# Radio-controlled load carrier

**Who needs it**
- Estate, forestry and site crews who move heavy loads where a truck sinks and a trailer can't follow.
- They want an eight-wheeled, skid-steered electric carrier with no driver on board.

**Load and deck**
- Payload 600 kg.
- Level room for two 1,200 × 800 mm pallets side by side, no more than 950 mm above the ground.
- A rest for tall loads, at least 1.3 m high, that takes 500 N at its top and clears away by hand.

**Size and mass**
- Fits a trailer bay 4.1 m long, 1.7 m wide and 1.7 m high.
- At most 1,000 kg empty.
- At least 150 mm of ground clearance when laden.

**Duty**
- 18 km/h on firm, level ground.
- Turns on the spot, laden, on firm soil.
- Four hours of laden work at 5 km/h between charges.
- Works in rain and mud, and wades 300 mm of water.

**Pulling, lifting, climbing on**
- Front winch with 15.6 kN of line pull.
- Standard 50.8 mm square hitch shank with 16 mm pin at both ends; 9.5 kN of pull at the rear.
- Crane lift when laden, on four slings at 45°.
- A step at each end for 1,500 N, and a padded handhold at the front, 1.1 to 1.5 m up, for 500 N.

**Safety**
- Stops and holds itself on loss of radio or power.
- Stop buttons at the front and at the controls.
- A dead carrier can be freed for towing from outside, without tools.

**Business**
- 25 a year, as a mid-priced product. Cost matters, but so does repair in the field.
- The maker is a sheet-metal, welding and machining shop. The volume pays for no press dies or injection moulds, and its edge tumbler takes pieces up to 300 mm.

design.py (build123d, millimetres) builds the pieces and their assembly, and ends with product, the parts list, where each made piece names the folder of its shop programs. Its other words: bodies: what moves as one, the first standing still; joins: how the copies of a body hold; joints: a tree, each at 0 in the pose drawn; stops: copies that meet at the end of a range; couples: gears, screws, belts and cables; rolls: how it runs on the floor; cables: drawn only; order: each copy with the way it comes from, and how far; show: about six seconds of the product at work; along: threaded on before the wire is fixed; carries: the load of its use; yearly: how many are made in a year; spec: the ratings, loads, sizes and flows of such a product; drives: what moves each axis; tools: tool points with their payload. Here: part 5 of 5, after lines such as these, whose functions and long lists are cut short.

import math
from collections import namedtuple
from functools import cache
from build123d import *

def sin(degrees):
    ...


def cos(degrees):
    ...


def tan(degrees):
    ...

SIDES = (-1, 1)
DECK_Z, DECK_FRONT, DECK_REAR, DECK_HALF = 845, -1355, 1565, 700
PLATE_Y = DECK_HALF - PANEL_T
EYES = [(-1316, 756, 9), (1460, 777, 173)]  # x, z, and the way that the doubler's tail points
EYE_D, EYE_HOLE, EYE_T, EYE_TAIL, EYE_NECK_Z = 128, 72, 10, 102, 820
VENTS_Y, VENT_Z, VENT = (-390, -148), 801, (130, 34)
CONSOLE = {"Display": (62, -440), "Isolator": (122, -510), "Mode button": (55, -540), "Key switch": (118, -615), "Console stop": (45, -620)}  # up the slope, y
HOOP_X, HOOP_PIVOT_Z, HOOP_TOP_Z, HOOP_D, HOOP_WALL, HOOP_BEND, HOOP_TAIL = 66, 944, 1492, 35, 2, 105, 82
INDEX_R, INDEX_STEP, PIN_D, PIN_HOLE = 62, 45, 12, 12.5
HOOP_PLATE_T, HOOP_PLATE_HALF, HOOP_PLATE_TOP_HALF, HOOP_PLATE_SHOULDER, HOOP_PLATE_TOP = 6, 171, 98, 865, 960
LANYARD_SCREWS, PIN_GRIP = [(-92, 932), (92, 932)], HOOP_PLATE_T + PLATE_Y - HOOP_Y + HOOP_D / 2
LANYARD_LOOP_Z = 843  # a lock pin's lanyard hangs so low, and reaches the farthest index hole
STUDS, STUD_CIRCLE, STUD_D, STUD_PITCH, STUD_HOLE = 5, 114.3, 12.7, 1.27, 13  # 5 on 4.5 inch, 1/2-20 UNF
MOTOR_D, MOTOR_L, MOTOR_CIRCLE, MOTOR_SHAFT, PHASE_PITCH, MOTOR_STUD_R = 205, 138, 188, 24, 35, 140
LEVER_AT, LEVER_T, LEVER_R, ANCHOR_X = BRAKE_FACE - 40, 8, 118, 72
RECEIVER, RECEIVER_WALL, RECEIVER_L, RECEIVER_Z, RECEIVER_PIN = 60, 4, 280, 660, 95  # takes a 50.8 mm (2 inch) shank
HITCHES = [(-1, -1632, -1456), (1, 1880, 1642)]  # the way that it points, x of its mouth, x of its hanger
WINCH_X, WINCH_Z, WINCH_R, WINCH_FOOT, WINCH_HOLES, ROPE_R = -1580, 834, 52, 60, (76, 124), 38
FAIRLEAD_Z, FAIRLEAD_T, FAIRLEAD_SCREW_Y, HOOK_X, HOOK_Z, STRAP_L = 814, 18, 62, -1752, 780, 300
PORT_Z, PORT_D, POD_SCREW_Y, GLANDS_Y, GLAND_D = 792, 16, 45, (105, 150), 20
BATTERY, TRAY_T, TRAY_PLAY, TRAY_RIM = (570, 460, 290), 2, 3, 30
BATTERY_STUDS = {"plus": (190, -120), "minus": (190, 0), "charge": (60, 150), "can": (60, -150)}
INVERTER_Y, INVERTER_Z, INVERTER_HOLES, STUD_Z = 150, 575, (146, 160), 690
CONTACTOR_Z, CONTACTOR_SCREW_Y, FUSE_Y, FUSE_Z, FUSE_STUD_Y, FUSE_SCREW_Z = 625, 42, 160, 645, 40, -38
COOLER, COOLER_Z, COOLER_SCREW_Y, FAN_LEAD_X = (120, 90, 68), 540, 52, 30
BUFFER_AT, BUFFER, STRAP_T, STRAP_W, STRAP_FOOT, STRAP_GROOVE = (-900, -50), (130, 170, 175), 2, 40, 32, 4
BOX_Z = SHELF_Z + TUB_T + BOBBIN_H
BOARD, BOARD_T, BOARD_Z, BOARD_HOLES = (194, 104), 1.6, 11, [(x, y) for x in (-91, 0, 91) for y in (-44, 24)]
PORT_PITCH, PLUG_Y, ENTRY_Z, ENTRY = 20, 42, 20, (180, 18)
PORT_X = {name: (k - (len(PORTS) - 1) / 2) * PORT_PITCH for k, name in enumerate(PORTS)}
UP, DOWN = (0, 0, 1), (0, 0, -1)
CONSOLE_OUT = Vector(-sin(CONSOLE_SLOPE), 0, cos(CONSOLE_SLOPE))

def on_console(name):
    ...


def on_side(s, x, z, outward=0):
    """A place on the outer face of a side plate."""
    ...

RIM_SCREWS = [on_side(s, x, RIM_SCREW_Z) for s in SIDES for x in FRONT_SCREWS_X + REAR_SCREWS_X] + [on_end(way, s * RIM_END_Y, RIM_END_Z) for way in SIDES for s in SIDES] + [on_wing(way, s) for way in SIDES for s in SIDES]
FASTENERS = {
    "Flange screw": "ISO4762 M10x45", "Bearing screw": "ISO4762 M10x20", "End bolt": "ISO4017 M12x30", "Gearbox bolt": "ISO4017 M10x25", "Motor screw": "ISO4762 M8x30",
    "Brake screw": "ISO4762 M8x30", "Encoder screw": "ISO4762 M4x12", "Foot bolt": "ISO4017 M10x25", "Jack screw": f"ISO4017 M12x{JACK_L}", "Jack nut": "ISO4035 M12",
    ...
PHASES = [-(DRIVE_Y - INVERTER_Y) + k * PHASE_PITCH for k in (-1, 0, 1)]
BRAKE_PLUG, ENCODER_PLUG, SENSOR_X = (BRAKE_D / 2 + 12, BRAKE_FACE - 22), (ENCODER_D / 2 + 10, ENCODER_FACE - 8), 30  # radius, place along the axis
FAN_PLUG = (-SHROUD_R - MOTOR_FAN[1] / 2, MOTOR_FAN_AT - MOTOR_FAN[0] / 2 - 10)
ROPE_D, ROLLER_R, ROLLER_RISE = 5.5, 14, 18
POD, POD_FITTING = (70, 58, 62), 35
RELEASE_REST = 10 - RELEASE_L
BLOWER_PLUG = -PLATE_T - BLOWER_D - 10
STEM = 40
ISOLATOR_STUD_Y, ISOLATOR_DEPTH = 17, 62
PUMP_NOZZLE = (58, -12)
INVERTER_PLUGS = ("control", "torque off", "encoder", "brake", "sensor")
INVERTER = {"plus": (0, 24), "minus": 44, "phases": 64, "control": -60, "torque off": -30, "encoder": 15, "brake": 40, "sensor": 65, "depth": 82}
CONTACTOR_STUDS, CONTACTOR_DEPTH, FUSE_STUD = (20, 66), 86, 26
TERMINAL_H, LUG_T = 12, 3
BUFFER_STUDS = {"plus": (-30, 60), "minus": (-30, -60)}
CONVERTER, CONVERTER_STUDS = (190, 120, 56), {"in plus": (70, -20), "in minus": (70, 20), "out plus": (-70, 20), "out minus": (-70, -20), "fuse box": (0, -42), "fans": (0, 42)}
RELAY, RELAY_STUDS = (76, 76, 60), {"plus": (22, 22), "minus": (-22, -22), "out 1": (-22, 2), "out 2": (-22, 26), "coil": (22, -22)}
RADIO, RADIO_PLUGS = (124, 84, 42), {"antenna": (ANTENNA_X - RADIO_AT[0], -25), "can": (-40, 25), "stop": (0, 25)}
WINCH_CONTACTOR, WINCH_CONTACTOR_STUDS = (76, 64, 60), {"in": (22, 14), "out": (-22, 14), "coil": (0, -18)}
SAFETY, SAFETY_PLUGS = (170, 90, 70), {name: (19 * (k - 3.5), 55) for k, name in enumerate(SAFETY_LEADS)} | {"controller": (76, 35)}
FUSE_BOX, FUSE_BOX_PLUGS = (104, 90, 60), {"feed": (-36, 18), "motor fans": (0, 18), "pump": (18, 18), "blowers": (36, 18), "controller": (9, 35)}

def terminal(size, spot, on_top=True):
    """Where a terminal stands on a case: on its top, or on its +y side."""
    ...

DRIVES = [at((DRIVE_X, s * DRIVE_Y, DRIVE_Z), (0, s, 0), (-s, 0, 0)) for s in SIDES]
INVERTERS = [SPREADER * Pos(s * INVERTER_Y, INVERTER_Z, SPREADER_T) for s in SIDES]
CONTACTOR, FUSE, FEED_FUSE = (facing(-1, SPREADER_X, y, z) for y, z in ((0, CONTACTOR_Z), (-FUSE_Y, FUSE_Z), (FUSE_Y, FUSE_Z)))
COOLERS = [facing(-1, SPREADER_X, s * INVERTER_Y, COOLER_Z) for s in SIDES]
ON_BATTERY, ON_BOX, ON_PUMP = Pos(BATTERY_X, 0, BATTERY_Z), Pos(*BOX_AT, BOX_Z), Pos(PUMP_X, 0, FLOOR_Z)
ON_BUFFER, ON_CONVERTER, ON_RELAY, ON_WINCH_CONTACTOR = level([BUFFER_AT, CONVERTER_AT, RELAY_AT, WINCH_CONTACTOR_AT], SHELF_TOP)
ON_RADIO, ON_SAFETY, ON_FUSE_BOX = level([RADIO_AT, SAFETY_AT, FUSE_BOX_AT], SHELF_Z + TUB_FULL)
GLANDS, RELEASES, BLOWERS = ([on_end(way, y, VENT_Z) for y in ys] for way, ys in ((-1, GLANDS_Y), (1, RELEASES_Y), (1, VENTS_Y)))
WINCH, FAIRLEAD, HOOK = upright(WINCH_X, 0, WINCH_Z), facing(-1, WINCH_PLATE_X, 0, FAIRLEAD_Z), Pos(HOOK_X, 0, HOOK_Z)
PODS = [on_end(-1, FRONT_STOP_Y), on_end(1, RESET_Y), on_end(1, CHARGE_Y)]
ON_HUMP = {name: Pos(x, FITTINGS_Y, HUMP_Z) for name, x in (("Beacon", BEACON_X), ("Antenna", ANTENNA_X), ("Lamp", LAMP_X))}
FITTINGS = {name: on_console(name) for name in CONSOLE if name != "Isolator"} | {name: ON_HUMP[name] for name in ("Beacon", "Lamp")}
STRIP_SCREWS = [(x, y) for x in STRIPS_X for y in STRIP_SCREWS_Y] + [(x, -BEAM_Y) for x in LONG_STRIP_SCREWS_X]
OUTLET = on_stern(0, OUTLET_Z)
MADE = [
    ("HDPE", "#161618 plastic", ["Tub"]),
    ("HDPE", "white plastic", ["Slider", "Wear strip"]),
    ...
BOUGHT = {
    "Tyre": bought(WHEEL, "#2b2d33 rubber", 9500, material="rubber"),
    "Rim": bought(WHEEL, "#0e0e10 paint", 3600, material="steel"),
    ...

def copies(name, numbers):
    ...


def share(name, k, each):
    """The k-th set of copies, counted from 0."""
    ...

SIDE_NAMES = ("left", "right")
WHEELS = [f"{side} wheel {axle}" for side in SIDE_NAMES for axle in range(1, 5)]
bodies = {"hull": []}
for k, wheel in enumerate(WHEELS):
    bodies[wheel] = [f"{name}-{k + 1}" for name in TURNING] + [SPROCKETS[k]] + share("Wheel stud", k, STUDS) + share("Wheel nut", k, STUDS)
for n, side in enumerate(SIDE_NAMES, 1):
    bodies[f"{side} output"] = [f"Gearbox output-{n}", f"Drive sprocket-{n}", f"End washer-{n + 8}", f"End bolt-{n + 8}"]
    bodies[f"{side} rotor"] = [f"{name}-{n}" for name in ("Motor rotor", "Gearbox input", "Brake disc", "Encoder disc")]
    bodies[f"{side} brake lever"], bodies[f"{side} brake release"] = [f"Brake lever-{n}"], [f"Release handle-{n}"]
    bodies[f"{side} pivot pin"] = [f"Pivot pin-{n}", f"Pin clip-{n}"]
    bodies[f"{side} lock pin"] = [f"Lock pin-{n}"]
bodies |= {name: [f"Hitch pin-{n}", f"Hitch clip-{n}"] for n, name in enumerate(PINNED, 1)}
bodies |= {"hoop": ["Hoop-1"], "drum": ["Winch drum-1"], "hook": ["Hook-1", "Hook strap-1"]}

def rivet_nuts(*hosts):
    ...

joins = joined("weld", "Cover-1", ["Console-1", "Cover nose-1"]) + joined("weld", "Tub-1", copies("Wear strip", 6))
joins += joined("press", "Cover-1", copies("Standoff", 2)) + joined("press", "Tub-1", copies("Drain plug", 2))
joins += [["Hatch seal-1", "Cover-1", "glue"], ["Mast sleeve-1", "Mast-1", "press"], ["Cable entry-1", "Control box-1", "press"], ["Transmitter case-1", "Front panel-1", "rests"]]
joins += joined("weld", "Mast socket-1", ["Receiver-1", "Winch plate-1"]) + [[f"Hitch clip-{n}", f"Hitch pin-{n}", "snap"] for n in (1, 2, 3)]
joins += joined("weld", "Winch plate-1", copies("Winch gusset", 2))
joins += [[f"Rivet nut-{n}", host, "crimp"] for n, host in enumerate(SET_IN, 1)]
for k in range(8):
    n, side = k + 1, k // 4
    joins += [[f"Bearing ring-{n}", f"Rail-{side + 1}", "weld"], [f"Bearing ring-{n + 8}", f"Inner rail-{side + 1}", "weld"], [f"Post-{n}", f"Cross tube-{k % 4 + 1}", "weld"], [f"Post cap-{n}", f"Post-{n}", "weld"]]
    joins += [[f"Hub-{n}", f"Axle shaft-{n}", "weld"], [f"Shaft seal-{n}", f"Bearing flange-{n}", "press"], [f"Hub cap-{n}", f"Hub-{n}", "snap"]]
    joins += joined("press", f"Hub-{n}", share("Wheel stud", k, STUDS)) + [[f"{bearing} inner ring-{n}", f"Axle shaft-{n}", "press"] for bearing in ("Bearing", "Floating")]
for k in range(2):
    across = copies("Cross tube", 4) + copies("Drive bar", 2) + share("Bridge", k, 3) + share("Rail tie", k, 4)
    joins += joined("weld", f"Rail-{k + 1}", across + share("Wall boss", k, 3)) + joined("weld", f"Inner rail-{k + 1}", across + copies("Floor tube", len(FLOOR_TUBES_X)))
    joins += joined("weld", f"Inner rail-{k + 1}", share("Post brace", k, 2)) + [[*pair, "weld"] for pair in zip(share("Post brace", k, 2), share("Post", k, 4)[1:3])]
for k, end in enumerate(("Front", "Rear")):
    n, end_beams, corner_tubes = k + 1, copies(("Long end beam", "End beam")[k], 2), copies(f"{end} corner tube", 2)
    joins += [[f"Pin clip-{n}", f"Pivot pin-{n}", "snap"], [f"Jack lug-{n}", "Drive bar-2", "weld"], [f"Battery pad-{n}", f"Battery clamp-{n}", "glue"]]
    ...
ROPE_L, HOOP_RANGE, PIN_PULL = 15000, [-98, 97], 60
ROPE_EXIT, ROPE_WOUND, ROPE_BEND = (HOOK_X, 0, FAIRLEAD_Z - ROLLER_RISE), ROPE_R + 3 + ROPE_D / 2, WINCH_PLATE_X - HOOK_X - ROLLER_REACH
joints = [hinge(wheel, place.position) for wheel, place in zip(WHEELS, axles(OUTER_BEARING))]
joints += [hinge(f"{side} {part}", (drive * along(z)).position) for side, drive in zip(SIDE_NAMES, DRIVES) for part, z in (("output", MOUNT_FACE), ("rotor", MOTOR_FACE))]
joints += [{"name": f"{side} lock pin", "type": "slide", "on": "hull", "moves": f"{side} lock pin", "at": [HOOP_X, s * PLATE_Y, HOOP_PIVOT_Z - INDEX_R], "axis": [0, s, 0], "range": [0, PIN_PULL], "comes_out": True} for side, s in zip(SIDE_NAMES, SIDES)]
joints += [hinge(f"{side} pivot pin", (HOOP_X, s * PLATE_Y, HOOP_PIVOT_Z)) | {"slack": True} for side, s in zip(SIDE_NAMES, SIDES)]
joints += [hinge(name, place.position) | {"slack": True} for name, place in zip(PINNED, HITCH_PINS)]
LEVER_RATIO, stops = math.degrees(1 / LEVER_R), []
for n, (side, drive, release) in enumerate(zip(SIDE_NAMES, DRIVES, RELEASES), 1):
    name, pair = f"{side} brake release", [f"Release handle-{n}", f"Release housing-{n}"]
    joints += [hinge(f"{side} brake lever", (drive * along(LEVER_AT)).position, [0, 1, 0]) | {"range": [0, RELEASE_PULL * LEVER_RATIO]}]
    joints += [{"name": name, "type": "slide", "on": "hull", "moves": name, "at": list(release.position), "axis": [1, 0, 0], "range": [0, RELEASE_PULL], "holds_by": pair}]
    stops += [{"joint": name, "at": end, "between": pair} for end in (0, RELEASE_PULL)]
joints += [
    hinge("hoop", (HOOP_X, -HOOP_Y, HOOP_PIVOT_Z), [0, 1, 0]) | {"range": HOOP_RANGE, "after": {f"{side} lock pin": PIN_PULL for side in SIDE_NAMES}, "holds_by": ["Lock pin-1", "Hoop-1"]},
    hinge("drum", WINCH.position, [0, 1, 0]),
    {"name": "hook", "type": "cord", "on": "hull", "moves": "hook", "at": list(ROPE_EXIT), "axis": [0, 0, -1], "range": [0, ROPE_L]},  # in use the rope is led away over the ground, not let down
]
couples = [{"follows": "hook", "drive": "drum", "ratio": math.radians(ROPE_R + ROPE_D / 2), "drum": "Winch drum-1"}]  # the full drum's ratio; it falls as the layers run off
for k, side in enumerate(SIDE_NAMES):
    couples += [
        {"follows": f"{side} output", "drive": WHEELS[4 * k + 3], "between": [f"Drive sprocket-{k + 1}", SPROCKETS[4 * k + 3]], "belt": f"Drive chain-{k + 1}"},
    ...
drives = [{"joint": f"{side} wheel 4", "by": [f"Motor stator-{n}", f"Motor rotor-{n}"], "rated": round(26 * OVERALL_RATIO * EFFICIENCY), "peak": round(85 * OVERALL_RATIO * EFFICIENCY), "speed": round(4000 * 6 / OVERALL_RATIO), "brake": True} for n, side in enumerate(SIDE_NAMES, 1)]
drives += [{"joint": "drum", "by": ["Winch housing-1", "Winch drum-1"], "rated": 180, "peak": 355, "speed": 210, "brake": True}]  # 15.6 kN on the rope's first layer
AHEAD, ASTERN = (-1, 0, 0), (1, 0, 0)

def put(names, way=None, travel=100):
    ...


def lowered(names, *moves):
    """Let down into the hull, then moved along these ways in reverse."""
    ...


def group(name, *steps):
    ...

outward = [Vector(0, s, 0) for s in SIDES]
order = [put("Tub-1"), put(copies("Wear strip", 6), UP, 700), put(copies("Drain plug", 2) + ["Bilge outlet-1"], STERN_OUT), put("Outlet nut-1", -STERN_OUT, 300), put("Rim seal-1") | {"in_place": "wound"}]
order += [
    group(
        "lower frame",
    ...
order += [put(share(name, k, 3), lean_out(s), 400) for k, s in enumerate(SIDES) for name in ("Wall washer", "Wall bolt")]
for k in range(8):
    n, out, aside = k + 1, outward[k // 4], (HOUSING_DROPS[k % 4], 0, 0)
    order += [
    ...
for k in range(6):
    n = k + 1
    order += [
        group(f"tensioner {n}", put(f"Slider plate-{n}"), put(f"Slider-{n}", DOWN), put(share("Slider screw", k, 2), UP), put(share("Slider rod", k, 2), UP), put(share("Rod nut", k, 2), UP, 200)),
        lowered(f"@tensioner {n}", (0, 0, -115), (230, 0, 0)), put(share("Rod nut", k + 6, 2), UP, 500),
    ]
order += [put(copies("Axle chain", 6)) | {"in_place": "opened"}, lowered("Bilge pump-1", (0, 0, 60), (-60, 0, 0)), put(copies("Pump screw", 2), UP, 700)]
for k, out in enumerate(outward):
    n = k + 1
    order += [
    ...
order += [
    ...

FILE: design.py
    group("shelf", put("Front shelf-1"), put(["Buffer battery-1", "Converter-1", "Winch relay-1", "Winch contactor-1"], UP), put("Battery strap-1", UP, 250), put(copies("Fixing screw", 8), UP, 250), put(copies("Fixing nut", 8), DOWN)),
    put("@shelf", UP, 500), put(copies("Shelf screw", 4), UP, 500),
    put(copies("Rubber mount", 4) + ["Radio receiver-1", "Safety relay-1", "Fuse box-1"], UP, 200), put(copies("Radio screw", 2) + copies("Case screw", 4), UP, 200), put(copies("Shelf nut", 10), DOWN),
    group("control box", put("Control box-1"), put("Controller board-1", UP), put(copies("Board screw", len(BOARD_HOLES)), UP)),
    put("@control box", UP, 200), put(copies("Box screw", 4), UP, 200),
    lowered("Cable entry-1", (0, 30, 0)), put("Box lid-1", UP, 200), put(copies("Lid screw", 4), UP, 200),  # once the leads are plugged in
    group(
        "deck frame",
        put("Side tube-1"), put(copies("Cross beam", 2), UP), put("Side tube-2", UP), put([beam for name in ("Front", "Middle", "Rear") for beam in copies(f"{name} beam", 2)], UP), put(copies("Long end beam", 2) + copies("End beam", 2) + copies("Spine beam", 2), UP),
        put(copies("Front corner tube", 2) + copies("Rear corner tube", 2), UP), put(copies("Spine", 2), UP),
        put("Front plate-1", AHEAD), put("Rear plate-1", ASTERN),
        *[step for k, out in enumerate(outward) for step in (put(f"Side plate-{k + 1}", out), put(share("Eye doubler", k, 2), out))],
        put(copies("Eye gusset", 2), UP), put(copies("Vent hood", 2), AHEAD), put(copies("Vent hood", (3, 4)), ASTERN),
        put(copies("Front cheek", 2), AHEAD, 200), put(copies("Rear cheek", 2), ASTERN, 200), put(copies("Receiver", 2), DOWN), put(copies("Step hanger", 2), DOWN), put(copies("Crush tube", 4), outward[0]),
        put("Mast socket-1", UP, 200), put("Winch plate-1", UP, 200), put(copies("Winch gusset", 2), UP),
        *[put(share("Eye screw", k, 2) + rivet_nuts(f"Side plate-{k + 1}"), out) for k, out in enumerate(outward)],
        put(rivet_nuts("Cross beam", "Rear beam"), UP), put(rivet_nuts("Front plate") + copies("Gland", 2), AHEAD), put(rivet_nuts("Rear plate"), ASTERN), lowered(copies("Gland nut", 2), (60, 0, 0)),
        put(copies("Blower", 2), DOWN, 200), put(copies("Blower screw", 4), ASTERN),
        *[put([f"Release housing-{n}", f"Release handle-{n}"], ASTERN, 150) for n in (1, 2)], lowered(copies("Release nut", 2), (-90, 0, 0)),
    ),
    put("@deck frame", UP, 500), put(copies("Deck screw", 8), UP),
]
for numbers in (range(1, 7), range(7, 13), (13, 14), (15, 16), (17,), (18,), (19,), (20,)):
    way = Plane(RIM_SCREWS[numbers[0] - 1]).z_dir
    order += [put(copies("Rim screw", numbers), way, 400), *[lowered(copies(name, numbers), (-260 if way.X > 0.99 else -90) * way, *[(0, 100, 0)] * (abs(way.X) > 0.99)) for name in ("Rim spacer", "Rim washer", "Rim nut")]]
for k, out in enumerate(outward):
    order += [put(f"Hoop plate-{k + 1}", out), put(share("Hoop screw", k, 2) + share("Long hoop screw", k, 2) + share("Lanyard screw", k, 2), out)]
    order += [lowered(names, -60 * out) for names in (share("Hoop spacer", k, 2), share("Hoop washer", k, 2), share("Hoop nut", k, 2) + share("Hoop nut", k + 2, 2))]
    order += [group(f"step {k + 1}", put(f"Step-{k + 1}"), put(share("Step ear", k, 2), UP)), put(f"@step {k + 1}", DOWN, 200)]
order += [
    put("Mast-1", UP, 400), put("Mast sleeve-1", UP, 300), put(copies("Cross bolt", 4) + copies("Hitch pin", 3), outward[0], 400), put(copies("Cross nut", 4), outward[1], 400),
    put("Hitch clip-1", AHEAD), put("Hitch clip-2", ASTERN), put("Hitch clip-3", UP),
    put(["Winch housing-1", "Winch drum-1"], UP, 200), put(copies("Winch bolt", 4), DOWN, 200), put(["Fairlead frame-1", "Fairlead rollers-1"], AHEAD), put(copies("Fairlead screw", 2), AHEAD, 150), put(["Hook-1", "Hook strap-1"], AHEAD),
    put(["Stop pod-1", "Front stop-1"], AHEAD), put(["Reset pod-1", "Reset button-1"], ASTERN), put(["Charge pod-1", "Charge socket-1"], ASTERN),
    put(copies("Pod screw", 2), AHEAD), put(copies("Pod screw", range(3, 7)), ASTERN),
    group(
        "cover",
        put("Cover-1"), put("Console-1", CONSOLE_OUT), put("Cover nose-1", ASTERN), put(copies("Standoff", 2), DOWN), put("Hatch seal-1", UP),
        put(["Display-1", "Mode button-1", "Key switch-1", "Console stop-1"], CONSOLE_OUT), put(copies("Panel nut", 4), -CONSOLE_OUT, 200),
        put("Isolator-1", -CONSOLE_OUT, 250), put("Panel nut-7", CONSOLE_OUT), put("Isolator key-1", CONSOLE_OUT),
        put(["Beacon-1", "Lamp-1", "Antenna-1"], UP), put(["Panel nut-5", "Panel nut-6", "Antenna nut-1"], DOWN, 200),
    ),
    put("@cover", UP, 200), put(["Front panel-1", "Middle panel-1", "Rear panel-1"], UP, 200), put(["Cross strip-1", "Cross strip-2", "Long strip-1", "Hatch-1"], UP, 200),
    put(copies("Strip screw", len(STRIP_SCREWS)) + copies("Hatch washer", 2), UP, 200), put(copies("Hatch screw", 2), UP, 200),
    *[put(share("Skirt screw", k, 6), out) for k, out in enumerate(outward)],
    put("Hoop-1", UP, 200), *[put([f"Pivot pin-{k + 1}", f"Lock pin-{k + 1}"], out) for k, out in enumerate(outward)], put(copies("Pin clip", 2), ASTERN),
]
for k in range(8):
    out = outward[k // 4]
    order += [put([f"{name}-{k + 1}" for name in ("Rim", "Tyre", "Valve")], out, 400), put(share("Wheel nut", k, STUDS) + [f"Hub cap-{k + 1}"], out, 200)]
order += [put([f"Transmitter {part}-1" for part in ("case", "top", "stop", "belt")], UP, 200)]


# ---------------------------------------------------------------- cables


def cable(d, finish, *corners, radius=None, first="hull", last="hull"):
    """Straight runs from corner to corner, with bends of four diameters."""
    corners = [Vector(corner) for corner in corners]
    ways = [(b - a).normalized() for a, b in zip(corners, corners[1:])]
    through = [(corners[0], ways[0])]
    for corner, before, after in zip(corners[1:], ways, ways[1:]):
        reach = (radius or 4 * d) * tan(before.get_angle(after) / 2)
        through += [(corner - before * reach, before), (corner + after * reach, after)]
    through = [(p, way) for (p, way), (q, _) in zip(through, through[1:] + [(corners[-1], None)]) if (q - p).length > 1] + [(corners[-1], ways[-1])]
    on = [first, *["hull"] * (len(through) - 2), last]
    return {"d": d, "finish": finish, "through": [[body, list(p), list(way)] for body, (p, way) in zip(on, through)]}


def point(place, *offset):
    return (place * Pos(*offset)).position


def moved(p, x=None, y=None, z=None):
    return Vector(*(old if new is None else new for old, new in zip(p, (x, y, z))))


def arch(d, finish, start, end, z):
    """From one upright terminal to another."""
    return cable(d, finish, start, moved(start, z=z), moved(end, z=z), end)


def laned(start, lane, x, *corners, d=None):
    """A screened control cable: inward from its plug to a lane beside the left shelf, along that to x, and on."""
    return cable(d or SIGNAL_D, SIGNAL, start, moved(start, y=lane), moved(start, x, lane), *corners)


def lead(name, x, *corners):
    """The same from a plug on the board, through the box's grommet."""
    return laned(point(ON_BOX, PORT_X[name], PLUG_Y, ENTRY_Z), LANES[name], x, *corners)


def to_stem(name, lane):
    """From a lane up to a fitting in the cover: the x at which it leaves the lane, then its corners."""
    end, bend = point(FITTINGS[name], 0, 0, -STEM), point(FITTINGS[name], 0, 0, -2 * STEM)
    return bend.X, (bend.X, lane, STEM_Z), moved(bend, z=STEM_Z), *([bend] if name in CONSOLE else []), end


def to_top(end, z):
    """From a lane at the height z across to a terminal below it."""
    return end.X, moved(end, z=z), end


def to_radio(plug, lane):
    return radio[plug].X, (radio[plug].X, lane, STEM_Z), moved(radio[plug], z=STEM_Z), radio[plug]


def to_pod(pod, x):
    end = point(pod, 0, 0, POD_FITTING - 11)
    return x, (x, end.Y, SAFETY_Z), moved(end, x + math.copysign(70, x)), end


def studs_of(place, size, terminals, on_top=True):
    return {name: point(place * terminal(size, spot, on_top), 0, 0, TERMINAL_H) for name, spot in terminals.items()}


PLUS, MINUS, PHASE, SIGNAL = "red rubber", "black rubber", "orange rubber", "grey rubber"
POWER_D, PHASE_D, WINCH_D, FEED_D, SIGNAL_D = 13, 12, 12, 6, 5  # 50, 35, 35 and 6 mm2; control cables
LANES = {"Supply": -425, "Safety": -415, "Winch relay": -405, "Battery CAN": -395, "Left inverter": -385, "Right inverter": -375, "Console": -390, "Display": -400, "Radio": -425}
LANE_Z, ARCH_Z, STEM_Z, PAST_BATTERY = BOX_Z + ENTRY_Z, 745, 770, BATTERY[1] / 2 + 14
battery = {name: point(ON_BATTERY, *spot, BATTERY[2] + 22) for name, spot in BATTERY_STUDS.items()}
buffer, converter, relay, radio = studs_of(ON_BUFFER, BUFFER, BUFFER_STUDS), studs_of(ON_CONVERTER, CONVERTER, CONVERTER_STUDS), studs_of(ON_RELAY, RELAY, RELAY_STUDS), studs_of(ON_RADIO, RADIO, RADIO_PLUGS)
winch_contactor, safety, fuse_box = studs_of(ON_WINCH_CONTACTOR, WINCH_CONTACTOR, WINCH_CONTACTOR_STUDS), studs_of(ON_SAFETY, SAFETY, SAFETY_PLUGS, False), studs_of(ON_FUSE_BOX, FUSE_BOX, FUSE_BOX_PLUGS, False)
SAFETY_Z, FUSED_Z = safety["reset"].Z, fuse_box["feed"].Z
fuse_in, fuse_out = (point(FUSE, s * FUSE_STUD_Y, STUD_Z - FUSE_Z, FUSE_STUD) for s in SIDES)
feed_out, feed_in = (point(FEED_FUSE, s * FUSE_STUD_Y, STUD_Z - FUSE_Z, FUSE_STUD) for s in SIDES)
contactor_out, contactor_in = (point(CONTACTOR, 0, STUD_Z - CONTACTOR_Z, z) for z in CONTACTOR_STUDS)
coil = point(CONTACTOR, 0, 0, CONTACTOR_DEPTH + 8)
isolator_out, isolator_in = (point(on_console("Isolator"), s * ISOLATOR_STUD_Y, 0, -ISOLATOR_DEPTH) for s in SIDES)
behind = lambda stud, z: stud - CONSOLE_OUT * ((stud.Z - z) / CONSOLE_OUT.Z)
to_isolator, from_isolator = behind(isolator_in, 788), behind(isolator_out, 770)
charge, pump, nozzle = point(PODS[2], 0, 0, POD_FITTING - 11), point(ON_PUMP, 0, 0, 76), point(ON_PUMP, PUMP_NOZZLE[0], 0, PUMP_NOZZLE[1])
hose_top, antenna = point(OUTLET, 0, 0, -140), point(ON_HUMP["Antenna"], 0, 0, -14)
buffer_plus, buffer_minus = (buffer[pole] + (6, 0, -6) for pole in ("plus", "minus"))
rope_leaves = math.degrees(math.atan2(WINCH_Z - ROPE_EXIT[2], WINCH_X - HOOK_X - ROPE_BEND) + math.asin((ROPE_WOUND + ROPE_BEND) / -math.hypot(WINCH_Z - ROPE_EXIT[2], WINCH_X - HOOK_X - ROPE_BEND)))
rope_start = Vector(WINCH_X + ROPE_WOUND * sin(rope_leaves), 0, WINCH_Z - ROPE_WOUND * cos(rope_leaves))  # the taut rope is tangent to the drum and to the lower roller
feed_plus, feed_minus, feed_in = contactor_in + (0, 7, -8), battery["minus"] + (-9, 0, -8), feed_in + (0, -7, -8)

# 51.2 V rail, 280 Ah, 220 A rated and 520 A peak: battery plus, 300 A fuse, isolator, contactor, both inverters, and back to battery minus, in 50 mm2.
#   Each inverter (350 A peak) feeds its motor by three 35 mm2 phases, releases its brake (1 A) and reads the brake's release switch, and reads its
#   absolute encoder and its winding sensor, each by its own lead. The charging socket (30 A) goes to the battery's own protected input, in two cores of 4 mm2.
# 13.8 V rail, 30 A: the converter, fed behind the isolator through a 20 A fuse, charges the buffer battery through that one's 40 A fuse, in 6 mm2.
#   The buffer feeds the winch (180 A) through its 200 A fuse, the winch contactor and the reversing relay; all that this fuse guards is 35 mm2.
#   The fuse box hangs on the buffer at the converter's terminals, in two cores of 6 mm2, and is live with key and isolator off. It feeds the bilge pump
#   (3.3 A, 7.5 A fuse, float switch), the motors' fans (4 A, 7.5 A), the hull's blowers (6.7 A, 10 A) and the controller board (4 A, 5 A).
#   The converter's fused 2 A outlet feeds the fans of the inverters' two coolers. Each fan has its own thermostat.
#   Behind the key switch, the board switches the coils of contactor, winch contactor and winch relay (1 A each), beacon and lamp.
# 5 V rail, 0.2 A: on the board, for its processor and the CAN bus to both inverters, the battery, the display and the radio receiver. The mode button is an input.
# Stop circuit: both stop buttons and the receiver's stop contacts lie in series in each of the safety relay's two channels, which it watches for cross faults.
#   Its force-guided contacts cut the coils of both contactors, and both torque-off channels of each inverter, in a lead of their own; so the brakes close.
#   It starts only with both contactors' mirror contacts shut, and when the reset button, or the transmitter's start button, is pressed and let go.
# Cooling: of 2.1 kW lost at rated power, the blowers' 250 m3/h and the hull's skin leave 16 K of rise in the hull.
# Control, charging and fan cables have several cores, and are drawn as one; lugs, plugs, cable ties and the hose's two clamps aren't drawn
cables = [
    arch(POWER_D, PLUS, battery["plus"], fuse_in, ARCH_Z),
    cable(POWER_D, PLUS, fuse_out, moved(fuse_out, z=to_isolator.Z), moved(to_isolator, y=fuse_out.Y), to_isolator, isolator_in),
    cable(POWER_D, PLUS, isolator_out, from_isolator, moved(from_isolator, y=0), moved(contactor_in, z=from_isolator.Z), contactor_in),
    cable(10, PHASE, battery["charge"], moved(battery["charge"], z=PORT_Z), moved(charge, x=300), charge),
    cable(FEED_D, PLUS, feed_plus, moved(feed_plus, y=45), moved(feed_in, y=80), feed_in),
    cable(FEED_D, PLUS, feed_out, moved(feed_out, z=725), (340, PAST_BATTERY, 725), (-420, PAST_BATTERY, 725), moved(converter["in plus"], z=725), converter["in plus"]),
    cable(FEED_D, MINUS, feed_minus, moved(feed_minus, 130), (40, converter["in minus"].Y, 610), moved(converter["in minus"], z=610), converter["in minus"]),
    *[cable(FEED_D, finish, converter[f"out {pole}"], moved(converter[f"out {pole}"], z=700), moved(end, -780, z=700), moved(end, -830), end) for pole, finish, end in (("plus", PLUS, buffer_plus), ("minus", MINUS, buffer_minus))],
    arch(WINCH_D, PLUS, buffer["plus"], winch_contactor["in"], ARCH_Z),
    arch(WINCH_D, PLUS, winch_contactor["out"], relay["plus"], 625),
    arch(WINCH_D, MINUS, buffer["minus"], relay["minus"], ARCH_Z),
    *[cable(WINCH_D, finish, relay[name], moved(relay[name], z=VENT_Z), (-1250, y, VENT_Z), (-1410, y, VENT_Z), (-1470, y, WINCH_Z), (WINCH_X + 56, y, WINCH_Z)) for name, finish, y in zip(("out 1", "out 2"), (PLUS, MINUS), GLANDS_Y)],
    laned(fuse_box["feed"], -440, *to_top(converter["fuse box"], FUSED_Z), d=10),
    cable(SIGNAL_D, SIGNAL, fuse_box["pump"], moved(fuse_box["pump"], y=-40), moved(pump, z=620), pump),
    *[laned(fuse_box["blowers"], -355, 1200, moved(end, 1320), end) for end in (point(blower, 0, 0, BLOWER_PLUG) for blower in BLOWERS)],
    lead("Supply", fuse_box["controller"].X, fuse_box["controller"]),
    lead("Safety", safety["controller"].X, safety["controller"]),
    lead("Winch relay", *to_top(relay["coil"], LANE_Z)),
    lead("Battery CAN", *to_top(battery["can"], LANE_Z)),
    *[lead("Console", *to_stem(name, LANES["Console"])) for name in ("Mode button", "Key switch", "Beacon", "Lamp")],
    lead("Display", *to_stem("Display", LANES["Display"])),
    lead("Radio", *to_radio("can", LANES["Radio"])),
    laned(safety["front stop"], -445, *to_pod(PODS[0], -1160)),
    laned(safety["winch contactor"], -435, *to_top(winch_contactor["coil"], SAFETY_Z)),
    cable(SIGNAL_D, SIGNAL, safety["contactor"], moved(safety["contactor"], y=-50), moved(coil, safety["contactor"].X, -50), moved(coil, safety["contactor"].X), coil, radius=3 * SIGNAL_D),
    laned(safety["reset"], -375, *to_pod(PODS[1], 1340)),
    laned(safety["radio"], -385, *to_radio("stop", -385)),
    laned(safety["console stop"], -395, *to_stem("Console stop", -395)),
    cable(SIGNAL_D, MINUS, radio["antenna"], moved(radio["antenna"], z=800), moved(antenna, z=880), antenna),
    cable(25, "white plastic", nozzle, moved(nozzle, x=760), (860, 0, 310), (1000, 0, 310), moved(hose_top, x=1000), hose_top, point(OUTLET, 0, 0, -50)),  # bilge hose
    cable(ROPE_D, "steel", rope_start, (HOOK_X, 0, rope_start.Z + (HOOK_X - rope_start.X) * tan(rope_leaves)), HOOK.position, radius=ROPE_BEND, last="hook"),
]

for side, s, inverter, drive, cooler, release in zip(SIDE_NAMES, SIDES, INVERTERS, DRIVES, COOLERS, RELEASES):
    reach = STUD_Z - INVERTER_Z
    plug = {name: point(inverter, 0, INVERTER[name], INVERTER["depth"] + 10) for name in INVERTER_PLUGS}
    minus, sensor = point(inverter, 0, -reach, INVERTER["minus"]), point(drive, s * SENSOR_X, MOTOR_STUD_R, PHASES[1])
    brake, encoder, fan, lever = point(drive, 0, *BRAKE_PLUG), point(drive, 0, *ENCODER_PLUG), point(drive, 0, *FAN_PLUG), point(drive, -7 * s, LEVER_R, LEVER_AT)
    cooler_fan, handle, control_x, stop_x = point(cooler, s * FAN_LEAD_X, 40, COOLER[2] - 12), point(release, 0, 0, RELEASE_REST), 640 + 5 * s, 618 - 4 * s
    cables += [arch(PHASE_D, PHASE, point(inverter, s * k * PHASE_PITCH, reach, INVERTER["phases"]), point(drive, 0, MOTOR_STUD_R, z), ARCH_Z) for k, z in zip((-1, 0, 1), PHASES)]
    cables += [
        arch(POWER_D, PLUS, contactor_out, point(inverter, 0, reach, INVERTER["plus"][1]), ARCH_Z),
        cable(POWER_D, MINUS, minus, moved(minus, z=400), moved(minus, 352, z=400), moved(minus, 352, z=640), moved(battery["minus"], z=640), battery["minus"]),
        lead(f"{side.title()} inverter", control_x, (control_x, s * 200, LANE_Z), (control_x, s * 200, plug["control"].Z), moved(plug["control"], 600), plug["control"]),
        laned(safety[f"{side} inverter"], -335 + 5 * s, stop_x, (stop_x, s * 225, SAFETY_Z), (stop_x, s * 225, plug["torque off"].Z), moved(plug["torque off"], 590), plug["torque off"]),
        cable(SIGNAL_D, SIGNAL, plug["sensor"], moved(plug["sensor"], 590), moved(plug["sensor"], 590, z=715), moved(sensor, z=715), sensor),
        *[cable(SIGNAL_D, SIGNAL, start, moved(start, bend), moved(end, bend, z=z), moved(end, z=z), end) for start, end, bend, z in ((plug["brake"], brake, 580, 690), (plug["encoder"], encoder, 600, 650))],
        cable(SIGNAL_D, SIGNAL, fuse_box["motor fans"], moved(fuse_box["motor fans"], y=-245), moved(fuse_box["motor fans"], y=-245, z=fan.Z), moved(fan, fuse_box["motor fans"].X, s * 40), moved(fan, y=s * 40), fan),
        cable(SIGNAL_D, SIGNAL, converter["fans"], moved(converter["fans"], z=620), (-480, s * PAST_BATTERY, 620), (cooler_fan.X, s * PAST_BATTERY, 620), moved(cooler_fan, z=620), cooler_fan),
        cable(SIGNAL_D, MINUS, handle, moved(handle, 1400), moved(lever, 1100 - 120 * s), lever, radius=100, first=f"{side} brake release", last=f"{side} brake lever"),  # Bowden cable
    ]
    on_plate = lambda x, z, outward: point(on_side(s, HOOP_X + x, z), 0, 0, HOOP_PLATE_T + outward)
    (ahead, z), (astern, _) = LANYARD_SCREWS
    cables += [
        cable(2.5, "stainless steel", on_plate(ahead, z - 5, 2), on_plate(ahead, LANYARD_LOOP_Z, 6), on_plate(-12, LANYARD_LOOP_Z, 10), on_plate(-4, HOOP_PIVOT_Z - INDEX_R - 8, 10), radius=16, last=f"{side} lock pin"),
        cable(2.5, "stainless steel", on_plate(astern, z - 5, 2), on_plate(astern, 850, 15), on_plate(-24, 850, 28), on_plate(-24, 915, 16), on_plate(-5, HOOP_PIVOT_Z - 8, 10), radius=48, last=f"{side} pivot pin"),
    ]

PAYLOAD, SLING = 600, 5100  # one of four slings at 45 degrees, with the carrier laden
SLING_WAY = (Vector(-EYES[1][0], PLATE_Y, 0).normalized() + Vector(UP)).normalized()
product = {
    "name": "R8 eight-wheeled carrier",
    "yearly": 25,
    "pieces": {name: {"folder": name.lower().replace(" ", "_"), "material": material, "finish": finish} for material, finish, names in MADE for name in names} | BOUGHT | {name: {"bought": size} for name, size in FASTENERS.items()},
    "bodies": bodies,
    "joins": joins,
    "joints": joints,
    "stops": stops,
    "couples": couples,
    "drives": drives,
    "tools": [{"on": "Middle panel-1", "at": [HOOP_X, 0, DECK_Z], "payload_kg": PAYLOAD}],  # the load is spread over the three panels
    "rolls": {"along": [-1, 0, 0], "wheels": [[wheel, f"Tyre-{n}"] for n, wheel in enumerate(WHEELS, 1)]},
    "cables": cables,
    "order": order,
    "show": [
        {"move": {"roll": 1500}, "seconds": 2},
        {"move": {"drum": 450}, "seconds": 1},
        {"move": {f"{side} lock pin": PIN_PULL for side in SIDE_NAMES}, "seconds": 0.5},
        {"move": {"hoop": 90}, "seconds": 1},
        {"move": {"roll": 0, "drum": 0}, "seconds": 1.5},
    ],
    "carries": [{"on": ["Front panel-1", "Middle panel-1", "Rear panel-1"], "newtons": PAYLOAD * 9.81}],
    "spec": {
        "grams": 750000,
        "size": [3660, 1525, 1510],
        "volts": 48,
        "loads": [
            {"on": "Receiver-2", "newtons": 9500, "way": list(ASTERN), "at": [HITCHES[1][1] - RECEIVER_PIN, 0, RECEIVER_Z]},
            {"on": "Winch plate-1", "newtons": 15600, "way": list(AHEAD), "at": [WINCH_X, 0, FAIRLEAD_Z]},
            {"on": "Eye doubler-2", "newtons": SLING, "way": list(SLING_WAY), "at": [EYES[1][0], -PLATE_Y, EYES[1][1] + EYE_HOLE / 2]},
            {"on": "Step-2", "newtons": 1500, "way": list(DOWN)},
            {"on": "Hoop-1", "newtons": 500, "way": list(ASTERN), "at": [HOOP_X, 0, HOOP_TOP_Z]},
        ],
    },
}
